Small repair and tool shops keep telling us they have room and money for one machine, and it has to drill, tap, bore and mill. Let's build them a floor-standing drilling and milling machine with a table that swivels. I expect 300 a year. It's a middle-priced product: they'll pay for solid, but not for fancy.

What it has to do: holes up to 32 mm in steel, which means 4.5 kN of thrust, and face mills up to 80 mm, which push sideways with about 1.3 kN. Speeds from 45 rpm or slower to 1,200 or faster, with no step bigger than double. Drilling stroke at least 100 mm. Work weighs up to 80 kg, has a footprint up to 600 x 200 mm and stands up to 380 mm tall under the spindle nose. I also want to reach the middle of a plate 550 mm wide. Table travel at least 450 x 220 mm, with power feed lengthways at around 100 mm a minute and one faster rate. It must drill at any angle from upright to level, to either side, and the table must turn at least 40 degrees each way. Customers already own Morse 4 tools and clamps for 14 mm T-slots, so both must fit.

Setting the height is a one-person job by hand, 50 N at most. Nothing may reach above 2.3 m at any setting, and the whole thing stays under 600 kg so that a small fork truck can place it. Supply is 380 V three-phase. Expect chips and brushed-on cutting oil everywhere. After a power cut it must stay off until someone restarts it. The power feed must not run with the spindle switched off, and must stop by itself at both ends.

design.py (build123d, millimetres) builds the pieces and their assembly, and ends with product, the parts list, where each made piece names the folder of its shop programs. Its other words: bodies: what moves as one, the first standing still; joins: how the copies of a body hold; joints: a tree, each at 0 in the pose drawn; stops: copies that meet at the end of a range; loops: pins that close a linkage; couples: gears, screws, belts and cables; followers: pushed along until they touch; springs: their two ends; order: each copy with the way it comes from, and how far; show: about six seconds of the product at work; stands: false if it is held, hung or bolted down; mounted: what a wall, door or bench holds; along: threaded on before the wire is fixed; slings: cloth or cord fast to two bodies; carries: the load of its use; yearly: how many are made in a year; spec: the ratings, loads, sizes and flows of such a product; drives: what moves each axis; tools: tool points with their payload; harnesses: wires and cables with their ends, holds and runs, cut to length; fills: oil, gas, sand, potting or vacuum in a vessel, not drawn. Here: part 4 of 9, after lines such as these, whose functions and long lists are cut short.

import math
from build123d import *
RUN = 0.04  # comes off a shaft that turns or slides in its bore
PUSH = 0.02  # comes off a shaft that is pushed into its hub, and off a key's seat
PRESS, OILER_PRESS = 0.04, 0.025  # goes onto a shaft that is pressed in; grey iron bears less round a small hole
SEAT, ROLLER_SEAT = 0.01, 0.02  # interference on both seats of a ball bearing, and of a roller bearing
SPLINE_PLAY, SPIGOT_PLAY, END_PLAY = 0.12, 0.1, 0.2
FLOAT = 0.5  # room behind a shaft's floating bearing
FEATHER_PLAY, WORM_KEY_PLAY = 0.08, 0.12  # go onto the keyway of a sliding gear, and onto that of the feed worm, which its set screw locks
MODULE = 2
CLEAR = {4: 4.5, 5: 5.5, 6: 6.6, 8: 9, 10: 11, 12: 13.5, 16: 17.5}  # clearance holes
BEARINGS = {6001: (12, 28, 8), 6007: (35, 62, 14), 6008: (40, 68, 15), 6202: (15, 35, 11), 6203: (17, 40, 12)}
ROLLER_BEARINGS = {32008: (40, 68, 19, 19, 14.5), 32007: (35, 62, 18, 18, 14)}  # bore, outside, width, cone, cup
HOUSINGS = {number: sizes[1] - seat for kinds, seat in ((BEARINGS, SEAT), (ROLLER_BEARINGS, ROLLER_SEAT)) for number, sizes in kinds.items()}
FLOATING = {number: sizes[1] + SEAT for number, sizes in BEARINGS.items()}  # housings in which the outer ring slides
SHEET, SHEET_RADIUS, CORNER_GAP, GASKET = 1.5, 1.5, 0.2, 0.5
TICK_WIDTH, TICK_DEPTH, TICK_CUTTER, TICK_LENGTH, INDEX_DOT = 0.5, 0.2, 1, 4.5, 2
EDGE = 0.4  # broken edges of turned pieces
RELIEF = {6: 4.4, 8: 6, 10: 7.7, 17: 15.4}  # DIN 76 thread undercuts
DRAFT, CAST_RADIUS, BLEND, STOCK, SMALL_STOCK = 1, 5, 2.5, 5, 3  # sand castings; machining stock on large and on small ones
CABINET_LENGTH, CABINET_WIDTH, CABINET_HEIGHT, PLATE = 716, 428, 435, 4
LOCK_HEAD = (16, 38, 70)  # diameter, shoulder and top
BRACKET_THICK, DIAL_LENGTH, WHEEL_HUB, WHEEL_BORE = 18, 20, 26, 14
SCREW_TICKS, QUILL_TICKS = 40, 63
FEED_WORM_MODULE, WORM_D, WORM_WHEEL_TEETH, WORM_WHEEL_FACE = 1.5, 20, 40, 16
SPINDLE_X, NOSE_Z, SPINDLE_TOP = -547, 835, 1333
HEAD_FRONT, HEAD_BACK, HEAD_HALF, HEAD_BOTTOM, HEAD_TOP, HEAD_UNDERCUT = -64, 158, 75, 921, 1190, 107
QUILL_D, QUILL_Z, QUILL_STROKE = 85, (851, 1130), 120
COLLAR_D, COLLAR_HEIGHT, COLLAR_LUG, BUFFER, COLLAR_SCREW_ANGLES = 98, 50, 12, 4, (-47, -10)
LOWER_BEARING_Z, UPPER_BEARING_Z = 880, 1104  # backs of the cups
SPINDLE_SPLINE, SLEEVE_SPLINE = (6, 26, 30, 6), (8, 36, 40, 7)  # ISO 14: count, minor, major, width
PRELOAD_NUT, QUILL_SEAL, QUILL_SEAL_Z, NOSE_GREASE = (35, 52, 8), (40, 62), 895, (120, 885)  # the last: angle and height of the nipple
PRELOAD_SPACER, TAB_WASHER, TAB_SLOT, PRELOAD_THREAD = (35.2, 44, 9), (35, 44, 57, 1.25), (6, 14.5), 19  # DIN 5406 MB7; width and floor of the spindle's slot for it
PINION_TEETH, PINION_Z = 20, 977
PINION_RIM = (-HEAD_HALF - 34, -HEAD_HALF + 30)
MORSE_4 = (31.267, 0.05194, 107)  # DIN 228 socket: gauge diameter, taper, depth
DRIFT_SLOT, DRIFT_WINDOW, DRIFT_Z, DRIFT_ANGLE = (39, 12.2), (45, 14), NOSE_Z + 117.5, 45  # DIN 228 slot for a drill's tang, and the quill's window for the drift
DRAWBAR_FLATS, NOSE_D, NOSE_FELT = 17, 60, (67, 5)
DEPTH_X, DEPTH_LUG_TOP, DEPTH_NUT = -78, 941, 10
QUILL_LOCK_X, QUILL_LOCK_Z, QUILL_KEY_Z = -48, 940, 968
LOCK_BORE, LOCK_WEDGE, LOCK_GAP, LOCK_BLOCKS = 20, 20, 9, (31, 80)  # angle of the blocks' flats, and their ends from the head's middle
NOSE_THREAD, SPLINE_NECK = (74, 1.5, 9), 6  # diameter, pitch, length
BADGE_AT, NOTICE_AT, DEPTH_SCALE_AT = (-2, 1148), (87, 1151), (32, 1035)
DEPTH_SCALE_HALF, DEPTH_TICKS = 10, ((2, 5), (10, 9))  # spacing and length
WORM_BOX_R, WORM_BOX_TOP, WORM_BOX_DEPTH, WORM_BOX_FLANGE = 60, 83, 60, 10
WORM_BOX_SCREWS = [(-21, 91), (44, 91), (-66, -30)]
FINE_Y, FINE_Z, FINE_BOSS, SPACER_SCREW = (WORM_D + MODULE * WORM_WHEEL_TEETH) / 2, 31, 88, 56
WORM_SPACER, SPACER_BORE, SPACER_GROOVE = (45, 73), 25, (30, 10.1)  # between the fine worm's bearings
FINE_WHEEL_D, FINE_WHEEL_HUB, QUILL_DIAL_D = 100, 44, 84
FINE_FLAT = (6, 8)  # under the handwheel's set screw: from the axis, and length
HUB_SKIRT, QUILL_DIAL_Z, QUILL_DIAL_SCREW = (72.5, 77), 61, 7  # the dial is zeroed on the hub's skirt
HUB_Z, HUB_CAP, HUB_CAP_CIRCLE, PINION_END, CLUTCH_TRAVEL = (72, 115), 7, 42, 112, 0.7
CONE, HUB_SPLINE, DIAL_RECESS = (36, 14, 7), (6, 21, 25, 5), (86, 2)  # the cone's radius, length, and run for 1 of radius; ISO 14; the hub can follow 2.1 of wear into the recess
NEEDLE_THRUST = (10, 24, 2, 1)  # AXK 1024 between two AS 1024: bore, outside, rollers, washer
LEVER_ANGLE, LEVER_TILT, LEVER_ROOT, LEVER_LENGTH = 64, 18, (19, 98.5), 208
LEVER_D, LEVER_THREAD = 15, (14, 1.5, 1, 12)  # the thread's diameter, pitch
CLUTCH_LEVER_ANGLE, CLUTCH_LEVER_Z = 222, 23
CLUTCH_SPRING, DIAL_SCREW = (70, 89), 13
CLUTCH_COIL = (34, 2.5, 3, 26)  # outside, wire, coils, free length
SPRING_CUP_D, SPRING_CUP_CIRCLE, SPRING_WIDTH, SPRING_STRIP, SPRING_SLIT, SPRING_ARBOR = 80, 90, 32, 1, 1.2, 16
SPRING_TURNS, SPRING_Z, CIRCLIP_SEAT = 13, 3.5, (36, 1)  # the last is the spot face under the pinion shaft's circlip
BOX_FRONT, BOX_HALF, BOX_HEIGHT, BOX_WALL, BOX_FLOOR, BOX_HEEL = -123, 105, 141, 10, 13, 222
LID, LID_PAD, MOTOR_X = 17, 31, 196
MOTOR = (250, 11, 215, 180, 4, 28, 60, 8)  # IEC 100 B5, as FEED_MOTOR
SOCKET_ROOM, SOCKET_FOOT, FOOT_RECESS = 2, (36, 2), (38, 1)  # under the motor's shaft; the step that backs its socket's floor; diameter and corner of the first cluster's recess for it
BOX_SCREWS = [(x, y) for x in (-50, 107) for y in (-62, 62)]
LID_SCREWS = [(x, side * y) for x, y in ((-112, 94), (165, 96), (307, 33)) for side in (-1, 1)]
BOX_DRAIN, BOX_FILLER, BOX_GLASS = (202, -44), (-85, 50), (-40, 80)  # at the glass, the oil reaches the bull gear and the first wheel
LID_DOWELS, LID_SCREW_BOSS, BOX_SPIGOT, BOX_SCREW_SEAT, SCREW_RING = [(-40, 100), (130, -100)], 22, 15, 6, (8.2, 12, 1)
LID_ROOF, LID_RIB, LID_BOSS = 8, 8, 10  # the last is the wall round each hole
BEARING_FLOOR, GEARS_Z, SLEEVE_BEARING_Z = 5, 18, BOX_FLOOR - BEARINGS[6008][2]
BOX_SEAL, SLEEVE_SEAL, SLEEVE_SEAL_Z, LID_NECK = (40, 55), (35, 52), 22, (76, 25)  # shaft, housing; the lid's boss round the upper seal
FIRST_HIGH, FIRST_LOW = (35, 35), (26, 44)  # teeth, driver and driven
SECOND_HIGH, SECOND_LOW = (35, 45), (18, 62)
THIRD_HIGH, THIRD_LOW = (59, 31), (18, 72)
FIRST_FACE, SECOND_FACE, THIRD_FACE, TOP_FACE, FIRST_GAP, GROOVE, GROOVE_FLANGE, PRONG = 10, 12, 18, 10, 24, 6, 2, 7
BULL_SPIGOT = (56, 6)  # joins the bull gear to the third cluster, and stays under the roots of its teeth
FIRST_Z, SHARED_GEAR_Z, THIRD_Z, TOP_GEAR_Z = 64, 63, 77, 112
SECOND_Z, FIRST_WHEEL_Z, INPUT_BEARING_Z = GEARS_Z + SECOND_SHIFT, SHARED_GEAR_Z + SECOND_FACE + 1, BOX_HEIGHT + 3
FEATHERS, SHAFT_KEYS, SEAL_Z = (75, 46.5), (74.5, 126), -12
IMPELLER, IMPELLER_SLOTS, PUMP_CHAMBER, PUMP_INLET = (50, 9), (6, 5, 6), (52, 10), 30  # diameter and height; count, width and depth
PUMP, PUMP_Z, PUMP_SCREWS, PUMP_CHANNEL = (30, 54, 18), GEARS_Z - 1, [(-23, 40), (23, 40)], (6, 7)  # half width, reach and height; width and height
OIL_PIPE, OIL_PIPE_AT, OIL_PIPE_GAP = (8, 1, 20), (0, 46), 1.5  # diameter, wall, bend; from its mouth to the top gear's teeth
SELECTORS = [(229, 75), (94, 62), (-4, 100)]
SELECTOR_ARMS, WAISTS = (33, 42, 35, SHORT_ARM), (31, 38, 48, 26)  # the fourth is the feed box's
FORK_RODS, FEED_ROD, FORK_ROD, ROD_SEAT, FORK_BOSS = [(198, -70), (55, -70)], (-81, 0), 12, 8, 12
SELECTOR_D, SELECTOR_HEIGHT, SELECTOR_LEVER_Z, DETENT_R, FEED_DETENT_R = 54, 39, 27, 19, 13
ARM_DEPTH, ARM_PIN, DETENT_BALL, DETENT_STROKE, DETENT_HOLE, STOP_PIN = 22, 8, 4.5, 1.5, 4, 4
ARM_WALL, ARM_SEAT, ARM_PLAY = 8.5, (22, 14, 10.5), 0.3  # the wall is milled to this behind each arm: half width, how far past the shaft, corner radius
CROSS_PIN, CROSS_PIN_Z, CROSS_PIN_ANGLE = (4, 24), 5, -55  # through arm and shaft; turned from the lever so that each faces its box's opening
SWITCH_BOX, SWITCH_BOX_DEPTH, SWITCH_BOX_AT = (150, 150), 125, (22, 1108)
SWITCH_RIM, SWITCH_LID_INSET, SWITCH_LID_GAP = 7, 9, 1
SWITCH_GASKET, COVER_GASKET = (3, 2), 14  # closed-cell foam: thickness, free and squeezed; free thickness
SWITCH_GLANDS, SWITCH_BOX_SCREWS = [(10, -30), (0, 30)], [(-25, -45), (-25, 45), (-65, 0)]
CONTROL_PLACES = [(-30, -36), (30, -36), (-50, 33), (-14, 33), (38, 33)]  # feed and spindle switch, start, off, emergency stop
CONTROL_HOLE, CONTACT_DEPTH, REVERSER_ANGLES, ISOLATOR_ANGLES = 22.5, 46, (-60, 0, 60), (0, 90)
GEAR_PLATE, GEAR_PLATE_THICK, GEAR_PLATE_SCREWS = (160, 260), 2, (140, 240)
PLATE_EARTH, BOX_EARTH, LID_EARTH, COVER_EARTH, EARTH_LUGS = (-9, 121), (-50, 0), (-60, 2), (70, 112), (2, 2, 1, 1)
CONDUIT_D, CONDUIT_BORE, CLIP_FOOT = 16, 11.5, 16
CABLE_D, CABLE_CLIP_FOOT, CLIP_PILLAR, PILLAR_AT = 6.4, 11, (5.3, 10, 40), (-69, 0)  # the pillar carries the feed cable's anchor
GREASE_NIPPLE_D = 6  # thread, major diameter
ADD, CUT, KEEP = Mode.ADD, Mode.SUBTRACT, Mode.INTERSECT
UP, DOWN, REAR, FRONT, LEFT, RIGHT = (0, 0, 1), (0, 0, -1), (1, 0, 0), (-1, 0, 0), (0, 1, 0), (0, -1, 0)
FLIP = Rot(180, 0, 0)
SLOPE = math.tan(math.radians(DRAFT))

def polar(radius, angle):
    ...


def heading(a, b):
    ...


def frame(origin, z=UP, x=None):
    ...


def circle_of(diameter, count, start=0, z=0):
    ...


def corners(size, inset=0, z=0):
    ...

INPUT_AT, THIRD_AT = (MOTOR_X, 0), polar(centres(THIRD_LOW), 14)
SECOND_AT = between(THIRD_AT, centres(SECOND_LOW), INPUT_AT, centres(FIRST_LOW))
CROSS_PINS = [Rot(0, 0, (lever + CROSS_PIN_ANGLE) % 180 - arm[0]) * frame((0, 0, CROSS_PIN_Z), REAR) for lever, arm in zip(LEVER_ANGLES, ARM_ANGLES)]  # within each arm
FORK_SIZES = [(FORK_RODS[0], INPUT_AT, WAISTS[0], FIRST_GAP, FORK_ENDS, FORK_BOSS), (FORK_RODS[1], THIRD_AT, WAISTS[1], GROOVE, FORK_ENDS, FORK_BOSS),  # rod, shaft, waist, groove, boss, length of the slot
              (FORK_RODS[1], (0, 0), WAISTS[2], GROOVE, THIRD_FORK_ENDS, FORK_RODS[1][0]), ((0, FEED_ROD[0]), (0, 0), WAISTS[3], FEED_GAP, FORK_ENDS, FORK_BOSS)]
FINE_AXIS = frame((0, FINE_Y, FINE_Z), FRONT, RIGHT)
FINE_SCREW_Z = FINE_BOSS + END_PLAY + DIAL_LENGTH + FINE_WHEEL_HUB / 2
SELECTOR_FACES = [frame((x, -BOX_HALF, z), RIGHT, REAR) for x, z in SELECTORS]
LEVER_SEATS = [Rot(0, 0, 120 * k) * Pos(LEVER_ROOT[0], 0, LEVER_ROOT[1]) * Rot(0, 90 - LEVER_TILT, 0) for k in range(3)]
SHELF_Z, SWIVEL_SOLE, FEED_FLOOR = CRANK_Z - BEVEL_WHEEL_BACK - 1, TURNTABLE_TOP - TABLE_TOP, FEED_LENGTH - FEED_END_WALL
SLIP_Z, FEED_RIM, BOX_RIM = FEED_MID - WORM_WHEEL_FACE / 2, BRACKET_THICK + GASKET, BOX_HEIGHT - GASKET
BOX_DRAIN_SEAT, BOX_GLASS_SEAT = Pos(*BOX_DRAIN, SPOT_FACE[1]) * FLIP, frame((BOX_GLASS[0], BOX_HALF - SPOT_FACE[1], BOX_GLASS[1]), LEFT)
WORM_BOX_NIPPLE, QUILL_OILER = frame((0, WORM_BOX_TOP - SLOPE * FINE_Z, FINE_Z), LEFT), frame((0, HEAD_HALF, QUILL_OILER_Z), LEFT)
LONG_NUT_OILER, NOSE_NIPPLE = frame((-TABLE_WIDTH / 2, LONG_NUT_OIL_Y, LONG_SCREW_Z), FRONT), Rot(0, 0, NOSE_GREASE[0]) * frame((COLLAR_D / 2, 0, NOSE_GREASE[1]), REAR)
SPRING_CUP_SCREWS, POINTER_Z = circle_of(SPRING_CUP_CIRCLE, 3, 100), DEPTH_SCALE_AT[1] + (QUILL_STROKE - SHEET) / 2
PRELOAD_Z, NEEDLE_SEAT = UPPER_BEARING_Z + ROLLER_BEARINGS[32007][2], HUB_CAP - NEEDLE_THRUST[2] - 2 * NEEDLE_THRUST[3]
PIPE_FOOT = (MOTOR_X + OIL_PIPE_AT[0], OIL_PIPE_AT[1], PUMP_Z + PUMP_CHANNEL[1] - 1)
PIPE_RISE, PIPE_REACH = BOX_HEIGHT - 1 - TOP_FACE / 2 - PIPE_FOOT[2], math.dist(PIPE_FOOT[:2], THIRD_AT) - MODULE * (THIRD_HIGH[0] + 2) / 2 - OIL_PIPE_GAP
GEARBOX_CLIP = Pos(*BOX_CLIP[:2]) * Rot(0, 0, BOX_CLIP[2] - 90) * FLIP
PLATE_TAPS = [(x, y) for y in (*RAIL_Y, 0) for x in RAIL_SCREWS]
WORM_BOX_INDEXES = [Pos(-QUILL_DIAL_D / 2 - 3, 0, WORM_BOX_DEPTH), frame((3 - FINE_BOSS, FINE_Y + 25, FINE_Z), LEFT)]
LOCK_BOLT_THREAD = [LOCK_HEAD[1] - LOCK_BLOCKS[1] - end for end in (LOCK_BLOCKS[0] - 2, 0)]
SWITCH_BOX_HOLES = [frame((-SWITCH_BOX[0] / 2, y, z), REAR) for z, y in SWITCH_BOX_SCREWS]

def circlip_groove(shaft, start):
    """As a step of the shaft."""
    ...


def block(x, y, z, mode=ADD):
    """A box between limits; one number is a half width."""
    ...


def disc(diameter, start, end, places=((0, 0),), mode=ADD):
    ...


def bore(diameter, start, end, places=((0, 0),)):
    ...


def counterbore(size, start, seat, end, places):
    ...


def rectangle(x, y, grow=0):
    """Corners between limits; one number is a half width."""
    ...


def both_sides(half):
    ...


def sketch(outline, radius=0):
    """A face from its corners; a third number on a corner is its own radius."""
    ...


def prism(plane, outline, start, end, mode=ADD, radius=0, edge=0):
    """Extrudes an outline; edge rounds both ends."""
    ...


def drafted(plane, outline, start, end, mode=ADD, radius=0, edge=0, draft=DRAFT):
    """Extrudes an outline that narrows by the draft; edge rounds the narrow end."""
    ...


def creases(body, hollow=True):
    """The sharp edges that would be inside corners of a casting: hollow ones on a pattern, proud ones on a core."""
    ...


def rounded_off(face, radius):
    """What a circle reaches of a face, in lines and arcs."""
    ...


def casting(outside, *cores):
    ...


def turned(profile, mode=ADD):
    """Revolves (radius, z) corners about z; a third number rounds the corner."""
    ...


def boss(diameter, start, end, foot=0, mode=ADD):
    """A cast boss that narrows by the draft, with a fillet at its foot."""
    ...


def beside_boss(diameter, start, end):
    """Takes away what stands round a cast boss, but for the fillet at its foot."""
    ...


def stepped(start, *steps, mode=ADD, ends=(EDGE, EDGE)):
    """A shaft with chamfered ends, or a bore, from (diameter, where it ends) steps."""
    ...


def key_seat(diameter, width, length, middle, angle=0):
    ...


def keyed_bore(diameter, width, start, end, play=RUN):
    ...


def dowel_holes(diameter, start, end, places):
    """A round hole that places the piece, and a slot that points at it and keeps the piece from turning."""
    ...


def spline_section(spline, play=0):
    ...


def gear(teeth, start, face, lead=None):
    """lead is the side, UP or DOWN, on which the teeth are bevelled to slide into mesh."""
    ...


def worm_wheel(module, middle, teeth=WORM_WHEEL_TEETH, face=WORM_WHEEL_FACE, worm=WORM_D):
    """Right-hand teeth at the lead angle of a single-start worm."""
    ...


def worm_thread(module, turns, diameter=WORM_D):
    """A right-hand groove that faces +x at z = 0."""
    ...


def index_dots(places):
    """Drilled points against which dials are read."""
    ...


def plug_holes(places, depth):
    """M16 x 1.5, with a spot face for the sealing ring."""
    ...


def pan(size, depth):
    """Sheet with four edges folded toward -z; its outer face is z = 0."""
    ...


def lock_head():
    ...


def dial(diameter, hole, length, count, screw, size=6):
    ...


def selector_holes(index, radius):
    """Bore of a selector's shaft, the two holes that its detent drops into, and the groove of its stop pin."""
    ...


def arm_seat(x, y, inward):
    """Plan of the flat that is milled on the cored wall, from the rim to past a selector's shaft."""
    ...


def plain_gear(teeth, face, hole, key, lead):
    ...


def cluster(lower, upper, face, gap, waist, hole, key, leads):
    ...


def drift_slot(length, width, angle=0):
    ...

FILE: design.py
def make_spindle():
    shoulder, neck, (gauge, taper, depth) = LOWER_BEARING_Z - ROLLER_BEARINGS[32008][2], PRELOAD_Z + PRELOAD_THREAD, MORSE_4
    with BuildPart() as spindle:
        stepped(NOSE_Z, (NOSE_D, shoulder - 1), (48, shoulder), (40 + ROLLER_SEAT, LOWER_BEARING_Z + 2), (QUILL_SEAL[0] - PUSH, QUILL_SEAL_Z + 2), (39, UPPER_BEARING_Z - 8),
                (35 + ROLLER_SEAT, PRELOAD_Z - 1), (PRELOAD_NUT[0], neck), (SPINDLE_SPLINE[1] - 0.4, neck + SPLINE_NECK + 1))
        extrude(Pos(0, 0, neck + SPLINE_NECK) * spline_section(SPINDLE_SPLINE, SPLINE_PLAY), SPINDLE_TOP - neck - SPLINE_NECK)
        turned([(0, NOSE_Z), (gauge / 2, NOSE_Z), ((gauge - taper * depth) / 2, NOSE_Z + depth), (8.5, NOSE_Z + depth), (8.5, SPINDLE_TOP), (0, SPINDLE_TOP)], CUT)  # Morse 4 socket
        drift_slot(*DRIFT_SLOT)
        with BuildSketch(Plane.YZ.offset(TAB_SLOT[1])):  # for the tab washer
            SlotCenterPoint((0, (PRELOAD_Z + PRELOAD_SPACER[2] + neck) / 2), (0, neck + 1), TAB_SLOT[0])
        extrude(amount=4, mode=CUT)
    return spindle.part


def make_preload_spacer():  # lifts nut and tab washer out of the quill's bore, where a hook spanner reaches them
    return ring(*PRELOAD_SPACER)


def make_drawbar():  # M16
    with BuildPart() as bar:
        stepped(NOSE_Z + 82 - SPINDLE_TOP, (16, 1), ends=(1.5, EDGE))
        disc(22, 0, 3)
        with BuildSketch(Plane.XY.offset(3)):
            RegularPolygon(DRAWBAR_FLATS / 2, 6, major_radius=False)
        extrude(amount=12)
    return bar.part


def collar_outside(stock=0):
    """A ring with the lug of the depth rod; the casting is parted at the top."""
    with BuildSketch() as plan:
        add(sketch([(0, -26), (0, 26), (DEPTH_X - 12, 12, 9), (DEPTH_X - 12, -12, 9)]))
        Circle(COLLAR_D / 2)
        fillet(plan.vertices().filter_by_position(Axis.X, -COLLAR_D / 2, 0), 9)
        if stock:
            offset(amount=stock)
    with BuildPart() as body:
        extrude(Pos(0, 0, COLLAR_HEIGHT + stock) * FLIP * plan.sketch, COLLAR_HEIGHT + 2 * stock if stock else COLLAR_LUG, taper=DRAFT if stock else 0)
        if stock:
            beside_boss(COLLAR_D + 2 * stock - 0.5, COLLAR_HEIGHT - COLLAR_LUG - stock, -stock)
        else:
            stepped(0, (COLLAR_D, COLLAR_HEIGHT - 1))
    return body.part


def make_depth_collar():
    with BuildPart() as collar:
        add(collar_outside())
        bore(QUILL_D, 0, COLLAR_HEIGHT)
        bore(12, 0, COLLAR_HEIGHT, [(DEPTH_X, 0)])
        bore(10, 0, COLLAR_D, [Rot(0, 0, a) * frame((0, 0, COLLAR_HEIGHT / 2), REAR) for a in COLLAR_SCREW_ANGLES])
        bore(GREASE_NIPPLE_D, -COLLAR_D / 2, 0, [Pos(0, 0, -QUILL_Z[0]) * NOSE_NIPPLE])
    return collar.part


def make_quill_buffer():
    return ring(QUILL_D - 2, COLLAR_D, BUFFER)


def lock_block(hole, end):
    """The bolt draws two of these together; the flat at the inner end of each wedges against the quill."""
    with BuildPart() as wedge:
        stepped(LOCK_GAP, (LOCK_BORE - SPIGOT_PLAY, end))
        bore(hole, 0, end)
        with Locations(Pos(-QUILL_LOCK_X, 0, 0) * Rot(0, LOCK_WEDGE, 0)):
            block((QUILL_D - RUN) / 2, LOCK_BORE, LOCK_BORE, CUT)
    return wedge.part


def make_tapped_lock_block():
    return lock_block(10, LOCK_BLOCKS[0])


def make_plain_lock_block():
    return lock_block(10.2, LOCK_BLOCKS[1])


def make_quill_lock_bolt():
    with BuildPart() as bolt:
        stepped(LOCK_BOLT_THREAD[0], (10, LOCK_HEAD[1] + 1), ends=(1.2, EDGE))
        lock_head()
    return bolt.part


def make_depth_nut():  # knurled
    with BuildPart() as nut:
        stepped(0, (25, DEPTH_NUT))
        bore(12, 0, DEPTH_NUT)
    return nut.part


def make_depth_scale():
    with BuildPart() as rule:
        block(DEPTH_SCALE_HALF, QUILL_STROKE / 2 + 8, (0, 1))
        for step, length in DEPTH_TICKS:
            with GridLocations(0, step, 1, QUILL_STROKE // step + 1):
                block((DEPTH_SCALE_HALF - length, DEPTH_SCALE_HALF), TICK_WIDTH / 2, (1 - TICK_DEPTH, 1), CUT)
    return rule.part


def make_depth_pointer():
    """Clamped at the top of the depth rod; its edge runs along the scale."""
    edge, tip = HEAD_FRONT - DEPTH_X - 1.5, DEPTH_SCALE_AT[0] - 6
    with BuildPart() as pointer:
        prism(Plane.XY, [(-11, -11), (edge, -11), (edge, tip), (edge - 5, tip), (-11, 11)], 0, SHEET, radius=2)
        bore(12.5, 0, SHEET)
    return pointer.part


def make_badge():
    with BuildPart() as badge:
        disc(62, 0, 1)
    return badge.part


def make_notice_plate():
    with BuildPart() as plate:
        prism(Plane.XY, rectangle((-40, 40), (-31, 31)), 0, 1, radius=2)
    return plate.part


# ---- Quill feed
def make_pinion_shaft():
    """The head's left wall lies between its shoulder and its circlip."""
    spring, splines = -2 * HEAD_HALF - SPRING_Z, HUB_Z[0] + CONE[1]
    end, clip, (groove, width) = spring - SPRING_WIDTH - 0.5, CIRCLIP_SEAT[1] - END_PLAY - 2 * HEAD_HALF, circlip_groove(25, 0)
    with BuildPart() as shaft:
        stepped(end, (SPRING_ARBOR, spring + 1), (25 - RUN, clip - width), (groove, clip), (25 - RUN, -HEAD_HALF - 55 + END_PLAY), (34, -24), (45 - RUN, 0),
                (25 - 2 * RUN, splines - SPLINE_NECK), (HUB_SPLINE[1] - 0.4, splines + 1))
        extrude(Pos(0, 0, splines) * spline_section(HUB_SPLINE, SPLINE_PLAY), PINION_END - splines)
        gear(PINION_TEETH, PINION_RIM[0], PINION_RIM[1] - PINION_RIM[0])
        bore(10, PINION_END - 24, PINION_END)
        block(SPRING_ARBOR, SPRING_SLIT / 2, (end, spring + 0.5), CUT)  # takes the spring's inner end
    return shaft.part


def worm_box_outside():
    """Parted at the face toward the head."""
    r, (ear_x, ear_y) = WORM_BOX_R, WORM_BOX_SCREWS[2]
    with BuildPart() as body:
        drafted(Plane.XY, [(-r, -r, r - 1), (r, -r, r - 1), (r, WORM_BOX_TOP), (-r, WORM_BOX_TOP)], -SMALL_STOCK, WORM_BOX_DEPTH, radius=CAST_RADIUS, edge=3)
        drafted(Plane.XY, rectangle((-40, r - 1), (WORM_BOX_TOP - 20, WORM_BOX_TOP + 20)), -SMALL_STOCK, WORM_BOX_FLANGE, radius=CAST_RADIUS)
        drafted(Plane.XY, rectangle((ear_x - 10, -30), (ear_y - 11, ear_y + 11)), -SMALL_STOCK, WORM_BOX_FLANGE, radius=8)
        with Locations((0, FINE_Y)):
            prism(Plane.YZ, both_sides([(25.5, -SMALL_STOCK), (24.5, FINE_Z + 25, 24)]), -FINE_BOSS - STOCK, 0)
        drafted(Plane.XY, rectangle(FINE_BOSS + SMALL_STOCK, 2 * WORM_BOX_TOP), -SMALL_STOCK, WORM_BOX_DEPTH, KEEP)
        fillet(creases(body), BLEND)
    return body.part


def make_worm_box():
    with BuildPart() as box:
        casting(worm_box_outside())
        block(FINE_BOSS, 2 * WORM_BOX_TOP, (0, WORM_BOX_DEPTH), KEEP)
        with Locations(FINE_AXIS):
            stepped(-52, (12, -34), (26, WORM_SPACER[0] - BEARINGS[6202][2]), (HOUSINGS[6202], FINE_BOSS), mode=CUT)
        stepped(0, (88, WORM_BOX_DEPTH - 12), (2 * CONE[0], WORM_BOX_DEPTH - DIAL_RECESS[1]), (DIAL_RECESS[0], WORM_BOX_DEPTH), mode=CUT)
        counterbore(6, 0, 5, WORM_BOX_FLANGE, WORM_BOX_SCREWS)
        bore(10, FINE_Z, WORM_BOX_DEPTH, [(-SPACER_SCREW, FINE_Y)])
        bore(6, -24, 1, [WORM_BOX_NIPPLE])
        index_dots(WORM_BOX_INDEXES)
    return box.part


def make_fine_worm():
    """Two ball bearings sit between its collar and a circlip; its far end runs in the box."""
    (first, second), (seat, _, width) = WORM_SPACER, BEARINGS[6202]
    with BuildPart() as worm:
        stepped(-50, (12 - RUN, -33), (14.5, -18), (WORM_D + 2 * MODULE, 18), (14.5, 30), (20, first - width), (seat + SEAT, second + width),
                circlip_groove(seat, second + width), (seat + SEAT, FINE_BOSS + END_PLAY), (WHEEL_BORE - RUN, FINE_BOSS + DIAL_LENGTH + FINE_WHEEL_HUB))
        worm_thread(MODULE, 8)
        block((FINE_FLAT[0], WHEEL_BORE), WHEEL_BORE, (FINE_SCREW_Z - FINE_FLAT[1] / 2, FINE_SCREW_Z + FINE_FLAT[1] / 2), CUT)
    return worm.part


def make_worm_spacer():
    """Lies between the outer rings; a set screw in its groove takes the worm's thrust."""
    (start, end), (groove, width), outside = WORM_SPACER, SPACER_GROOVE, BEARINGS[6202][1] - SPIGOT_PLAY
    with BuildPart() as spacer:
        stepped(start, (outside, SPACER_SCREW - width / 2), (groove, SPACER_SCREW + width / 2), (outside, end))
        bore(SPACER_BORE, start, end)
    return spacer.part


def make_fine_dial():  # 0.05 mm a tick
    return dial(48, WHEEL_BORE, DIAL_LENGTH, QUILL_TICKS, DIAL_SCREW)


def fine_wheel_outside():
    """Parted in the middle of the rim; the back of the hub has stock."""
    rim = FINE_WHEEL_D / 2 - 6
    with BuildPart() as wheel:
        turned([(0, -SMALL_STOCK), (20, -SMALL_STOCK), (20, 1.5), (13, 12, 6), (13, FINE_WHEEL_HUB, 3), (0, FINE_WHEEL_HUB)])
        with Locations((0, 0, FINE_WHEEL_HUB + 2)):
            Torus(rim, 6)
        with PolarLocations(0, 3, 60):
            prism(Plane.XZ, [(10, FINE_WHEEL_HUB - 14), (rim, FINE_WHEEL_HUB - 1), (rim, FINE_WHEEL_HUB + 5), (10, FINE_WHEEL_HUB - 5)], -5, 5, edge=2)
    return wheel.part


def make_fine_handwheel():
    with BuildPart() as wheel:
        casting(fine_wheel_outside())
        bore(FINE_WHEEL_D, -SMALL_STOCK, 0)
        bore(WHEEL_BORE, 0, FINE_WHEEL_HUB)
        bore(6, 0, 14, [frame((0, 0, FINE_WHEEL_HUB / 2), REAR)])
    return wheel.part


def make_clutch_wheel():
    """The worm wheel runs free on the pinion shaft until the hub is pressed onto its cone: 4 kN hold the 100 N m of 5 kN at the quill."""
    (radius, length, run), foot = CONE, HUB_Z[0]
    with BuildPart() as wheel:
        turned([(0, END_PLAY), (21, END_PLAY), (21, FINE_Z), (radius - RUN, FINE_Z), (radius - RUN, foot), (radius - RUN - length / run, foot + length), (0, foot + length)])
        worm_wheel(MODULE, FINE_Z)
        stepped(0, (25, CLUTCH_SPRING[0]), (36, foot + length), mode=CUT)
    return wheel.part


def make_clutch_spring():  # opens the clutch
    outer, wire, *_ = CLUTCH_COIL
    return ring(outer - 2 * wire, outer, CLUTCH_SPRING[1] - CLUTCH_SPRING[0])


def make_quill_dial():  # 2 mm a tick
    return dial(QUILL_DIAL_D, HUB_SKIRT[1], HUB_Z[0] - QUILL_DIAL_Z, QUILL_TICKS, QUILL_DIAL_SCREW, 4)


def make_feed_hub():
    (low, high), (radius, _, run) = HUB_Z, CONE
    inner, outer, mouth = HUB_SKIRT[0] / 2, (HUB_SKIRT[1] - SPIGOT_PLAY) / 2, radius - RUN + CLUTCH_TRAVEL / run
    skirt = [(inner, low - run * (inner - mouth)), (inner, QUILL_DIAL_Z), (outer, QUILL_DIAL_Z), (outer, low)]
    with BuildPart() as hub:
        turned([(0, CLUTCH_SPRING[1]), (mouth - (CLUTCH_SPRING[1] - low) / run, CLUTCH_SPRING[1]), *skirt, (40, low), (40, low + 12), (38.5, low + 13), (38.5, low + 20), (34, high), (0, high)])
        extrude(Pos(0, 0, low) * spline_section(HUB_SPLINE), high - low, mode=CUT)
        with Locations(*LEVER_SEATS):
            stepped(LEVER_THREAD[2] - 2.5, (LEVER_THREAD[0], LEVER_THREAD[3]), (LEVER_D, 30), mode=CUT)
        bore(5, high - 14, high, circle_of(HUB_CAP_CIRCLE, 3, 60))
    return hub.part


def make_hub_cap():
    with BuildPart() as cap:
        turned([(5.25, 0), (34, 0), (33, HUB_CAP, 1), (5.25, HUB_CAP)])
        bore(NEEDLE_THRUST[1] + 0.5, NEEDLE_SEAT, HUB_CAP)  # for the clutch screw's thrust bearing
        counterbore(5, 0, 2, HUB_CAP, circle_of(HUB_CAP_CIRCLE, 3, 60))
    return cap.part


def make_feed_lever():
    """Its plain shank stands in the hub's reamed mouth and relieves the thread: 460 N on the knob give 265 MPa there, and 315 in the thread."""
    with BuildPart() as lever:
        stepped(LEVER_THREAD[2], (LEVER_THREAD[0], LEVER_THREAD[3] + LEVER_THREAD[1]), (LEVER_D - PUSH, LEVER_LENGTH - 16), (RELIEF[10], LEVER_LENGTH - 13.5), (10, LEVER_LENGTH), ends=(1, 1))
    return lever.part


def make_clutch_screw():
    """Its collar runs on needles: 3.1 N m, 77 N at the grip, press the cone with 4 kN."""
    with BuildPart() as screw:
        stepped(-28, (10, 0), (NEEDLE_THRUST[1], 3), (18, CLUTCH_LEVER_Z + 8), ends=(1, 1))
        bore(8, -9, 9, [frame((0, 0, CLUTCH_LEVER_Z), REAR)])
    return screw.part


def make_spring_cup():
    room = SPRING_Z + SPRING_WIDTH + 1.5
    with BuildPart() as cup:
        stepped(0, (SPRING_CUP_CIRCLE + 12, 4), (SPRING_CUP_D, room + 3))
        bore(SPRING_CUP_D - 6, 0, room)
        bore(CLEAR[5], 0, 4, SPRING_CUP_SCREWS)
        block((0, SPRING_CUP_CIRCLE), SPRING_SLIT / 2, (0, room - 1), CUT)  # takes the spring's outer end
    return cup.part


# ---- Gearbox
def gearbox_plan(inset=0, screws=()):
    """Flat sides, with the rear round the motor's axis; it leaves a boss for each screw."""
    with BuildSketch() as plan:
        with Locations((MOTOR_X, 0)):
            Circle(MOTOR[0] / 2 - inset)
            Rectangle(2 * MOTOR[0], 2 * (BOX_HALF - inset), mode=KEEP)
        Polygon(*rectangle((BOX_FRONT + inset, MOTOR_X), BOX_HALF - inset), align=None)
        if screws:
            with Locations(*screws):
                Circle(8.5, mode=CUT)
        fillet([corner for corner in plan.vertices() if abs(corner.Y) > 1], 4)
    return plan.sketch


def trim_gearbox(floor, half, chamfer):
    """Slopes the heel and the two lower edges."""
    rear, top = MOTOR_X + MOTOR[0] / 2 + 1, 2 * BOX_HEIGHT
    prism(Plane.XZ, [(BOX_FRONT - 1, floor), (BOX_HEEL, floor), (rear, floor + rear - BOX_HEEL), (rear, top), (BOX_FRONT - 1, top)], -top, top, KEEP)
    prism(Plane.YZ, both_sides([(HEAD_HALF + chamfer[0], floor), (half, floor + chamfer[1]), (half, top)]), BOX_FRONT - 1, rear, KEEP)


def gearbox_outside():
    """Parted at the rim."""
    rim, (glass_x, glass_z) = BOX_HEIGHT + STOCK, BOX_GLASS
    with BuildPart() as body:
        extrude(Pos(0, 0, rim) * FLIP * gearbox_plan(), rim, taper=DRAFT)
        prism(Plane.YZ, [(0, 0), (0, rim), (-BOX_HALF - STOCK, rim), (SLOPE * rim - BOX_HALF - STOCK, 0)], BOX_FRONT + 3, 262)  # face of the selectors
        drafted(Plane.XZ, rectangle((glass_x - 22, glass_x + 22), (glass_z - 22, rim)), 3 - BOX_HALF, -BOX_HALF, radius=20, draft=70)  # seat of the sight glass
        trim_gearbox(0, BOX_HALF + STOCK + 1, (4, 10))
        drafted(Plane.XY, rectangle((HEAD_FRONT, 142), HEAD_HALF), 0, -SMALL_STOCK, radius=CAST_RADIUS)
        boss(QUILL_D + 2 * SMALL_STOCK, -SMALL_STOCK, -BOX_SPIGOT - SMALL_STOCK, 3)  # spigot in the quill's bore
        with Locations((MOTOR_X - 4, 0)):
            boss(56, 0, -5)
        fillet(creases(body), BLEND)
    return body.part


def pump_plan(grow=0):
    """Round the input shaft, with a lug to the left for the screws and the pipe."""
    half, reach, _ = PUMP
    return [(x, y, grow + (half - 1 if y < 0 else 8)) for x, y in rectangle(half, (-half, reach), grow)]


def gearbox_core():
    with BuildPart() as core:
        extrude(gearbox_plan(BOX_WALL), BOX_HEIGHT - LID_SCREW_BOSS)
        fillet(core.edges().group_by(Axis.Z)[-1], 3)
        extrude(Pos(0, 0, BOX_HEIGHT + STOCK) * gearbox_plan(BOX_WALL, LID_SCREWS), -LID_SCREW_BOSS - 2 * STOCK)
        trim_gearbox(BOX_FLOOR, BOX_HALF, (13, 12))
        fillet(creases(core, hollow=False).filter_by_position(Axis.Z, 0, BOX_HEIGHT - LID_SCREW_BOSS - 3), 3)
        with Locations(INPUT_AT):
            drafted(Plane.XY, pump_plan(2), BOX_FLOOR - 1, PUMP_Z + 2, CUT, edge=1, draft=10)
        fillet(creases(core, hollow=False).filter_by_position(Axis.Z, 0, PUMP_Z + 3), 2)
        with Locations(SECOND_AT, THIRD_AT):
            boss(52, BOX_FLOOR, GEARS_Z - 1, 2, CUT)
    return core.part


def make_gearbox():
    with BuildPart() as box:
        casting(gearbox_outside(), gearbox_core())
        block(2 * MOTOR_X, BOX_HALF, (-BOX_SPIGOT, BOX_RIM), KEEP)
        turned(rectangle(((QUILL_D - RUN) / 2, MOTOR_X - 33), (-BOX_SPIGOT, 0)), CUT)
        bore(5, BOX_HEIGHT - 11, BOX_HEIGHT, LID_DOWELS)
        with Locations(INPUT_AT, SECOND_AT, THIRD_AT):  # bearing seats
            stepped(BEARING_FLOOR - 1, (34, BEARING_FLOOR), (HOUSINGS[6203], GEARS_Z), mode=CUT)
        with Locations(INPUT_AT):  # the oil pump's seat
            prism(Plane.XY, pump_plan(3), PUMP_Z, PUMP_Z + PUMP[2], CUT)
            bore(5, PUMP_Z - 10, PUMP_Z, PUMP_SCREWS)
        for x, z in SELECTORS:
            prism(Plane.XY, arm_seat(x, -BOX_HALF, LEFT), z - ARM_SEAT[1], BOX_HEIGHT, CUT, ARM_SEAT[2])
        stepped(-BOX_SPIGOT, (46, SEAL_Z), (BOX_SEAL[1], SLEEVE_BEARING_Z), (HOUSINGS[6008], BOX_FLOOR), mode=CUT)
        counterbore(8, 0, BOX_SCREW_SEAT, GEARS_Z, BOX_SCREWS)
        bore(6, BOX_HEIGHT - 18, BOX_HEIGHT, LID_SCREWS)
        bore(FORK_ROD, BOX_FLOOR - ROD_SEAT, BOX_FLOOR, FORK_RODS)
        plug_holes([BOX_DRAIN_SEAT, BOX_GLASS_SEAT], BOX_FLOOR)
        bore(5, -10, 0, [GEARBOX_CLIP * Pos(CLIP_FOOT, 0, 0)])
        for index, face in enumerate(SELECTOR_FACES):
            with Locations(face):
                selector_holes(index, DETENT_R)
    return box.part


def make_lid_gasket():  # oil paper
    with BuildPart() as gasket:
        extrude(gearbox_plan(), GASKET)
        extrude(gearbox_plan(BOX_WALL, LID_SCREWS), GASKET, mode=CUT)
        bore(CLEAR[6], 0, GASKET, LID_SCREWS)
        bore(CLEAR[5], 0, GASKET, LID_DOWELS)
    return gasket.part


def lid_outside():
    """Parted at the joint face."""
    with BuildPart() as body:
        extrude(Pos(0, 0, -SMALL_STOCK) * gearbox_plan(), LID_PAD + 2 * SMALL_STOCK, taper=DRAFT)
        with Locations(INPUT_AT):
            beside_boss(MOTOR[0] - 0.5, LID, LID_PAD + SMALL_STOCK)
        boss(LID_NECK[0], LID, LID_NECK[1] + SMALL_STOCK, BLEND)
    return body.part


def lid_cells():
    """What lies between the rim, the bosses and the ribs that join them."""
    studs = [(MOTOR_X + x, y) for x, y in (polar(MOTOR[2] / 2, 45 + 90 * k) for k in range(4))]
    holes = [(HOUSINGS[6007], [(0, 0)]), (HOUSINGS[6008], [INPUT_AT]), (HOUSINGS[6203], [SECOND_AT, THIRD_AT]), (16, [BOX_FILLER]), (FORK_ROD, FORK_RODS + studs)]
    with BuildSketch() as plan:
        add(gearbox_plan(BOX_WALL, LID_SCREWS))
        for diameter, places in holes:
            with Locations(*places):
                Circle(diameter / 2 + LID_BOSS, mode=CUT)
        Rectangle(4 * MOTOR_X, LID_RIB, mode=CUT)
        with Locations(*((x, 0) for x, _ in (BOX_FILLER, FORK_RODS[1], INPUT_AT, studs[1])), (0, 0)):
            Rectangle(LID_RIB, 2 * BOX_HALF, mode=CUT)
    return plan.faces()


def lid_core():
    """The cells reach higher under the motor's seat; those too small for a core stay full."""
    with BuildPart() as core:
        for cell in lid_cells().filter_by(lambda cell: cell.area > 1000):
            roof = LID if cell.center().X > SECOND_AT[0] else LID - LID_ROOF
            solid = Solid.extrude(Pos(0, 0, -SMALL_STOCK) * rounded_off(cell, CAST_RADIUS), (0, 0, roof + SMALL_STOCK))
            add(solid.fillet(3, solid.edges().group_by(Axis.Z)[-1]))
    return core.part


def make_gearbox_lid():
    """The box's floor locates the four shafts; their upper bearings float in the lid, which slides on over them."""
    with BuildPart() as lid:
        casting(lid_outside(), lid_core())
        block(2 * MOTOR_X, MOTOR_X, (0, LID_PAD), KEEP)
        dowel_holes(5, 0, 8, LID_DOWELS)
        stepped(0, (FLOATING[6007], BEARINGS[6007][2] + FLOAT), (SLEEVE_SEAL[1], LID_NECK[1]), (LID_NECK[0], LID_PAD), mode=CUT)
        with Locations(SECOND_AT, THIRD_AT):
            stepped(0, (FLOATING[6203], BEARINGS[6203][2] + FLOAT), (34, BEARINGS[6203][2] + 1), mode=CUT)
        with Locations(INPUT_AT):  # IEC 100 B5 seat
            stepped(0, (FLOATING[6008], INPUT_BEARING_Z - BOX_HEIGHT + BEARINGS[6008][2] + FLOAT), (BOX_SEAL[1], LID_PAD - MOTOR[4] - 0.5), (MOTOR[3] + SPIGOT_PLAY, LID_PAD), mode=CUT)
            bore(12, 4.5, LID_PAD, circle_of(MOTOR[2], 4, 45))
        counterbore(6, 0, 8, LID_PAD, LID_SCREWS)
        bore(FORK_ROD, 0, ROD_SEAT, FORK_RODS)
        bore(16, 0, LID, [BOX_FILLER])
    return lid.part


def make_spindle_cap():
    with BuildPart() as cap:
        turned([(0, -2.5), (25.7, -2.5), (26.05, -1.5), (26, 0), (0, 0)])  # a bead grips the lid's bore
        stepped(0, (60, 2.5))
        bore(46, -2.5, 0)
    return cap.part


def make_speed_plate():
    with BuildPart() as plate:
        prism(Plane.XY, [(BOX_FRONT + 4, 19), (BOX_HEEL + 3, 19), (260, 57), (260, BOX_HEIGHT), (BOX_FRONT + 4, BOX_HEIGHT)], 0, 1, radius=2)
        bore(50, 0, 1, SELECTORS)
    return plate.part


def make_input_shaft():
    collar, seat, socket = FIRST_Z + 2 * FIRST_FACE + FIRST_GAP + END_PLAY, INPUT_BEARING_Z, BOX_HEIGHT + LID_PAD - MOTOR[6] - SOCKET_ROOM
    with BuildPart() as shaft:
        stepped(BEARING_FLOOR, (17 + SEAT, PUMP_Z + 1), (17 + PRESS, PUMP_Z + IMPELLER[1]), (20 - RUN, collar - SOCKET_FOOT[1]), (SOCKET_FOOT[0], collar), (45, seat), (40 + SEAT, seat + 23), ends=(EDGE, 1))
        keyed_bore(MOTOR[5], MOTOR[7], socket, seat + 23)
        key_seat(20, 6, 56, FEATHERS[0])
    return shaft.part


def make_impeller():
    """Sits between the input shaft's shoulder and its bearing. Its slots are radial: at 940 rpm either way it raises the oil by 200, and the top gear is 56 above the bath."""
    (diameter, height), (count, width, depth) = IMPELLER, IMPELLER_SLOTS
    with BuildPart() as impeller:
        stepped(0, (23, 1), (diameter, height))
        bore(17, 0, height)
        with BuildSketch(Plane.XY.offset(height - depth)), PolarLocations(0, count):
            SlotCenterPoint((diameter / 2, 0), (PUMP_INLET / 2 - 2, 0), width)
        extrude(amount=depth, mode=CUT)
    return impeller.part


def make_pump_housing():
    """The box's floor closes its chamber and the channel to the pipe; the oil comes in from above, round the shaft."""
    height, (width, depth) = PUMP[2], PUMP_CHANNEL
    with BuildPart() as housing:
        prism(Plane.XY, pump_plan(), 0, height)
        stepped(0, PUMP_CHAMBER, (PUMP_INLET, height), mode=CUT)
        with BuildSketch():
            SlotCenterPoint((0, OIL_PIPE_AT[1] / 2), OIL_PIPE_AT, width)
        extrude(amount=depth, mode=CUT)
        bore(OIL_PIPE[0], PIPE_FOOT[2] - PUMP_Z, height, [OIL_PIPE_AT])
        bore(CLEAR[5], 0, height, PUMP_SCREWS)
    return housing.part


def make_oil_pipe():
    """Pours onto the top gear's teeth, which carry the oil into the high range's mesh; from there it runs into the third fork's groove."""
    diameter, wall, bend = OIL_PIPE
    with BuildPart() as pipe:
        with BuildLine(Plane.XZ) as path:
            FilletPolyline((0, 0), (0, PIPE_RISE), (PIPE_REACH, PIPE_RISE), radius=bend)
        with BuildSketch():
            Circle(diameter / 2)
            Circle(diameter / 2 - wall, mode=CUT)
        sweep(path=path.wire())
    return pipe.part


def make_first_cluster():
    (recess, corner), top = FOOT_RECESS, 2 * FIRST_FACE + FIRST_GAP
    floor = top - SOCKET_FOOT[1]
    with BuildPart() as pair:
        add(cluster(FIRST_HIGH[0], FIRST_LOW[0], FIRST_FACE, FIRST_GAP, WAISTS[0], 20, 6, (UP, DOWN)))
        turned([(0, floor), (recess / 2, floor, corner), (recess / 2, top), (0, top)], CUT)
    return pair.part

def make_second_shaft():
    top = FIRST_WHEEL_Z + FIRST_FACE
    with BuildPart() as shaft:
        stepped(BEARING_FLOOR, (17 + SEAT, GEARS_Z - 1), (22, GEARS_Z + 1), (26, SHARED_GEAR_Z), (20 - PUSH, top), circlip_groove(20, top), (20 - PUSH, BOX_HEIGHT), (17 + SEAT, BOX_HEIGHT + 10))
        gear(SECOND_LOW[0], GEARS_Z, SECOND_FACE, UP)
        key_seat(20, 6, 22, SHAFT_KEYS[0])
    return shaft.part


def make_shared_gear():  # is driven in the first group and drives in the second
    with BuildPart() as wheel:
        gear(FIRST_HIGH[1], 0, SECOND_FACE, DOWN)
        disc(34, SECOND_FACE, SECOND_FACE + 1)
        keyed_bore(20, 6, 0, SECOND_FACE + 1)
    return wheel.part


def make_first_wheel():
    return plain_gear(FIRST_LOW[1], FIRST_FACE, 20, 6, UP)


def make_third_shaft():
    with BuildPart() as shaft:
        stepped(BEARING_FLOOR, (17 + SEAT, GEARS_Z - 1), (20 - RUN, THIRD_Z - 2 + END_PLAY), (26, TOP_GEAR_Z), (20 - PUSH, BOX_HEIGHT), (17 + SEAT, BOX_HEIGHT + 10))
        gear(THIRD_LOW[0], THIRD_Z, THIRD_FACE, UP)
        key_seat(20, 6, 56, FEATHERS[1])
        key_seat(20, 6, 22, SHAFT_KEYS[1])
    return shaft.part


def make_second_cluster():  # carries the second wheel on its hub
    top = 2 * SECOND_FACE + GROOVE_FLANGE + GROOVE
    with BuildPart() as hub:
        stepped(0, (34 + PRESS, SECOND_FACE), (WAISTS[1] + 2 * PRONG, SECOND_FACE + GROOVE_FLANGE), (WAISTS[1], top - 1))
        gear(SECOND_HIGH[1], top - SECOND_FACE, SECOND_FACE, UP)
        keyed_bore(20, 6, 0, top, FEATHER_PLAY)
        key_seat(34, 6, 12, SECOND_FACE / 2 - 0.1, 180)
    return hub.part


def make_second_wheel():
    return plain_gear(SECOND_LOW[1], SECOND_FACE, 34, 6, DOWN)


def make_top_gear():
    length = BOX_HEIGHT - TOP_GEAR_Z
    with BuildPart() as wheel:
        stepped(0, (30, length - 2), (22.5, length))
        gear(THIRD_HIGH[0], length - 1 - TOP_FACE, TOP_FACE, DOWN)
        keyed_bore(20, 6, 0, length)
    return wheel.part


def make_drive_sleeve():
    """Both ends are round, for a bearing and a lip seal; the gears slide on over the upper one."""
    top, (groove, width) = BOX_HEIGHT + SLEEVE_SEAL_Z, circlip_groove(40, 0)
    with BuildPart() as sleeve:
        extrude(Pos(0, 0, THIRD_Z - 30) * spline_section(SLEEVE_SPLINE, SPLINE_PLAY), BOX_HEIGHT - THIRD_Z + 30)
        stepped(-30, (40 + SEAT, SLEEVE_BEARING_Z - width), (groove, SLEEVE_BEARING_Z), (40 + SEAT, BOX_FLOOR), (46, BOX_FLOOR + 6),
                (SLEEVE_SPLINE[2], THIRD_Z - 30 - SPLINE_NECK), (SLEEVE_SPLINE[1] - 0.4, BOX_HEIGHT), (35 + SEAT, top), ends=(2, 1))
        extrude(Pos(0, 0, -30) * spline_section(SPINDLE_SPLINE), 70, mode=CUT)
        bore(SPINDLE_SPLINE[2] + 0.5, 40, top)
    return sleeve.part


def make_third_cluster():
    """Its spigot is pressed into the bull gear on a splined mandrel; z = 0 is the spigot's end."""
    spigot, length = BULL_SPIGOT
    top = length + GROOVE + TOP_FACE
    with BuildPart() as hub:
        stepped(0, (spigot + PRESS, length), (WAISTS[2], top - 1))
        gear(THIRD_HIGH[1], top - TOP_FACE, TOP_FACE, UP)
        extrude(spline_section(SLEEVE_SPLINE), top, mode=CUT)
    return hub.part


def make_bull_gear():
    """Its own splines pass the 333 N m of the lowest speed to the sleeve."""
    with BuildPart() as wheel:
        gear(THIRD_LOW[1], 0, THIRD_FACE, DOWN)
        extrude(spline_section(SLEEVE_SPLINE), THIRD_FACE, mode=CUT)
        bore(BULL_SPIGOT[0], THIRD_FACE - BULL_SPIGOT[1], THIRD_FACE)
    return wheel.part


# ---- Selectors
def selector_hub(profile, detent):
    """On the gearbox its ball plunger holds 2.3 N m; the heaviest cluster and its fork weigh on it with 1."""
    with BuildPart() as hub:
        turned(profile)
        bore(12, 0, SELECTOR_LEVER_Z + 5)
        bore(8, 0, SELECTOR_HEIGHT, [(-detent, 0)])
        bore(STOP_PIN, 0, 9.5, [(detent, 0)])
        bore(8, 0, SELECTOR_D, [frame((0, 0, SELECTOR_LEVER_Z), REAR)])
    return hub.part


def make_selector_hub():
    r = SELECTOR_D / 2
    return selector_hub([(0, 0), (24.5, 0), (24.5, 1.5), (r + 4, 1.5), (r + 4, 6), (r, 10), (r, SELECTOR_HEIGHT, 1.5), (0, SELECTOR_HEIGHT)], DETENT_R)


def make_feed_selector_hub():
    return selector_hub([(0, 0), (20, 0), (20, SELECTOR_HEIGHT - 5, 2), (0, SELECTOR_HEIGHT - 5)], FEED_DETENT_R)


def make_selector_shaft():
    with BuildPart() as shaft:
        stepped(-ARM_DEPTH, (12 - RUN, -6), (9.6, -4), (12 - RUN, SELECTOR_LEVER_Z + 5))
        bore(5, -6, 6, [frame((0, 0, SELECTOR_LEVER_Z), REAR)])
        bore(CROSS_PIN[0], -6, 6, [Rot(0, 0, CROSS_PIN_ANGLE) * frame((0, 0, CROSS_PIN_Z - ARM_DEPTH), REAR)])
    return shaft.part


def make_selector_lever():
    """Its point passes through the shaft as a cross pin."""
    with BuildPart() as lever:
        stepped(-5, (5 - RUN, 7), (8, 58))
    return lever.part


def selector_arm(index):
    """z = 0 is the face toward the fork."""
    radius = SELECTOR_ARMS[index]
    with BuildPart() as arm:
        with BuildSketch() as plan:
            SlotCenterPoint((radius / 2, 0), (0, 0), 14)
            Circle(12)
            fillet(plan.vertices().filter_by_position(Axis.X, 1, 12), 7)
        extrude(amount=10)
        disc(20, 10, ARM_DEPTH - ARM_WALL - ARM_PLAY)
        bore(12, 0, ARM_DEPTH)
        bore(ARM_PIN, 0, 10, [(radius, 0)])
        bore(CROSS_PIN[0], -CROSS_PIN[1], CROSS_PIN[1], [CROSS_PINS[index]])
    return arm.part


def make_first_arm():
    return selector_arm(0)


def make_second_arm():
    return selector_arm(1)


def make_third_arm():
    return selector_arm(2)


def make_short_arm():
    return selector_arm(3)


def fork_outside(rod, shaft, waist, groove, ends, pad, stock=0):
    """Parted down the middle of the prongs, whose faces have stock."""
    reach, prong, square = math.dist(rod, shaft), waist / 2 + PRONG, rectangle(FORK_BOSS, FORK_BOSS)
    with BuildSketch() as web:
        if pad > FORK_BOSS:
            add(sketch([(2 - pad, -6), (0, -6), (shaft[0] - rod[0], shaft[1] - rod[1])]))
        with Locations(Rot(0, 0, heading(rod, shaft)) * Pos(reach, 0)):
            Polygon(*rectangle((-reach, 0), PRONG), align=None)
            Circle(prong)
            Circle(waist / 2 + 1, mode=CUT)
            Polygon(*rectangle((2, prong), prong), align=None, mode=CUT)
    with BuildPart() as body:
        extrude(web.sketch, groove / 2 - END_PLAY + stock, taper=DRAFT)
        if pad > FORK_BOSS:
            drafted(Plane.XY, [(-pad, -FORK_BOSS), (0, -FORK_BOSS), (0, 1), (-FORK_BOSS, 1), (-FORK_BOSS, -5, 5.5), (-pad, -5)], 0, 10)
        mirror(about=Plane.XY)
        for end in ends:
            drafted(Plane.XY, [(x, y, FORK_BOSS - 1 if y > 0 else 2) for x, y in square], 0, end)
    return body.part


def shift_fork(index):
    """Slides on a rod along z; the arm's pin runs in a slot toward -y."""
    with BuildPart() as fork:
        add(fork_outside(*FORK_SIZES[index]))
        block(FORK_SIZES[index][-1], (-FORK_BOSS, 4 - FORK_BOSS), ARM_PIN / 2 + RUN, CUT)
        bore(FORK_ROD, *FORK_SIZES[index][-2])
    return fork.part


def make_first_fork():
    return shift_fork(0)


def make_second_fork():
    return shift_fork(1)


def make_third_fork():
    return shift_fork(2)


def make_feed_fork():
    return shift_fork(3)


def make_fork_rod():
    return pin(FORK_ROD - RUN, BOX_FLOOR - ROD_SEAT + END_PLAY, BOX_HEIGHT + ROD_SEAT - END_PLAY)


def make_feed_fork_rod():
    return pin(FORK_ROD - RUN, BRACKET_THICK - ROD_SEAT + END_PLAY, FEED_FLOOR + ROD_SEAT)


# ---- Electrical housings
def make_switchgear_plate():
    with BuildPart() as plate:
        prism(Plane.XY, rectangle(*((-s / 2, s / 2) for s in GEAR_PLATE)), 0, GEAR_PLATE_THICK, radius=4)
        bore(CLEAR[5], 0, GEAR_PLATE_THICK, [*corners(GEAR_PLATE_SCREWS), PLATE_EARTH, PILLAR_AT])
        bore(4, 0, GEAR_PLATE_THICK, PLATE_TAPS)
    return plate.part


def switch_box_section(inset=0):
    half = SWITCH_BOX[0] / 2 - inset
    return both_sides([(half, -inset, SHEET + SHEET_RADIUS - inset), (half, PLATE - SWITCH_BOX_DEPTH, 0)])


def make_switch_box():
    """Back and sides in one fold; its two ends and its rim are welded on all round."""
    half = SWITCH_BOX[1] / 2 - SHEET
    with BuildPart() as box:
        prism(Plane.XZ, switch_box_section(), -half, half)
        prism(Plane.XZ, switch_box_section(SHEET), -half, half, CUT)
        bore(20.5, -SHEET, 0, SWITCH_GLANDS)
        bore(CLEAR[5], -SHEET, 0, [BOX_EARTH])
        bore(CLEAR[6], 0, SHEET, SWITCH_BOX_HOLES)
    return box.part


def make_switch_box_end():
    with BuildPart() as end:
        prism(Plane.XY, switch_box_section(), 0, SHEET)
    return end.part


def switch_frame(inset, thick, hole):
    """Round the box's mouth, with a lug in each corner for a screw."""
    screws = corners(SWITCH_BOX, SWITCH_LID_INSET)
    with BuildPart() as rim:
        block(*(size / 2 - inset for size in SWITCH_BOX), (0, thick))
        with BuildSketch() as mouth:
            Rectangle(*(size - 2 * SWITCH_RIM for size in SWITCH_BOX))
            with Locations(*screws):
                Circle(SWITCH_RIM, mode=CUT)
            fillet(mouth.vertices(), 3)
        extrude(amount=thick, mode=CUT)
        bore(hole, 0, thick, screws)
    return rim.part


def make_switch_box_rim():
    return switch_frame(0, PLATE, 5)


def make_switch_gasket():
    return switch_frame(SHEET_RADIUS - SWITCH_LID_GAP, SWITCH_GASKET[0], CLEAR[5])


def make_switch_panel():
    """Its edges stand clear round the box, and its corners lie outside the gasket."""
    with BuildPart() as lid:
        pan([size + 2 * (SHEET + SWITCH_LID_GAP) for size in SWITCH_BOX], 13)
        bore(CONTROL_HOLE, -SHEET, 0, CONTROL_PLACES)
        bore(CLEAR[5], -SHEET, 0, [LID_EARTH, *corners(SWITCH_BOX, SWITCH_LID_INSET)])
    return lid.part


# ---- Bought parts, to their catalogue sizes
def ring(hole, outside, length):
    with BuildPart() as part:
        disc(outside, 0, length)
        bore(hole, 0, length)
    return part.part


def hexagon(flats, start, end, mode=ADD):
    prism(Plane.XY, [polar(flats / math.sqrt(3), 60 * k) for k in range(6)], start, end, mode)


def cap_screw(size, length):  # ISO 4762
    head, socket = {4: (7, 3), 5: (8.5, 4), 6: (10, 5), 8: (13, 6), 10: (16, 8)}[size]
    with BuildPart() as screw:
        stepped(-length, (size, 0), (head, size))
        hexagon(socket, size / 2, size, CUT)
    return screw.part


def button_screw(size, length):  # ISO 7380
    head, height, socket = {4: (7.6, 2.2, 2.5), 5: (9.5, 2.75, 3), 6: (10.5, 3.3, 4)}[size]
    with BuildPart() as screw:
        turned([(0, -length), (size / 2, -length), (size / 2, 0), (head / 2, 0), (head / 2, height, 0.8 * height), (0, height)])
        hexagon(socket, height / 3, height, CUT)
    return screw.part


def hexagon_head(size, height):
    flats = {5: 8, 8: 13, 10: 16, 12: 18, 16: 24}[size]
    hexagon(flats, 0, height)
    turned([(flats / 2, height), (flats, height), (flats, height - 0.29 * flats)], CUT)


def hexagon_bolt(size, length):  # ISO 4017
    with BuildPart() as bolt:
        hexagon_head(size, {12: 7.5, 16: 10}[size])
        stepped(-length, (size, 1))
    return bolt.part
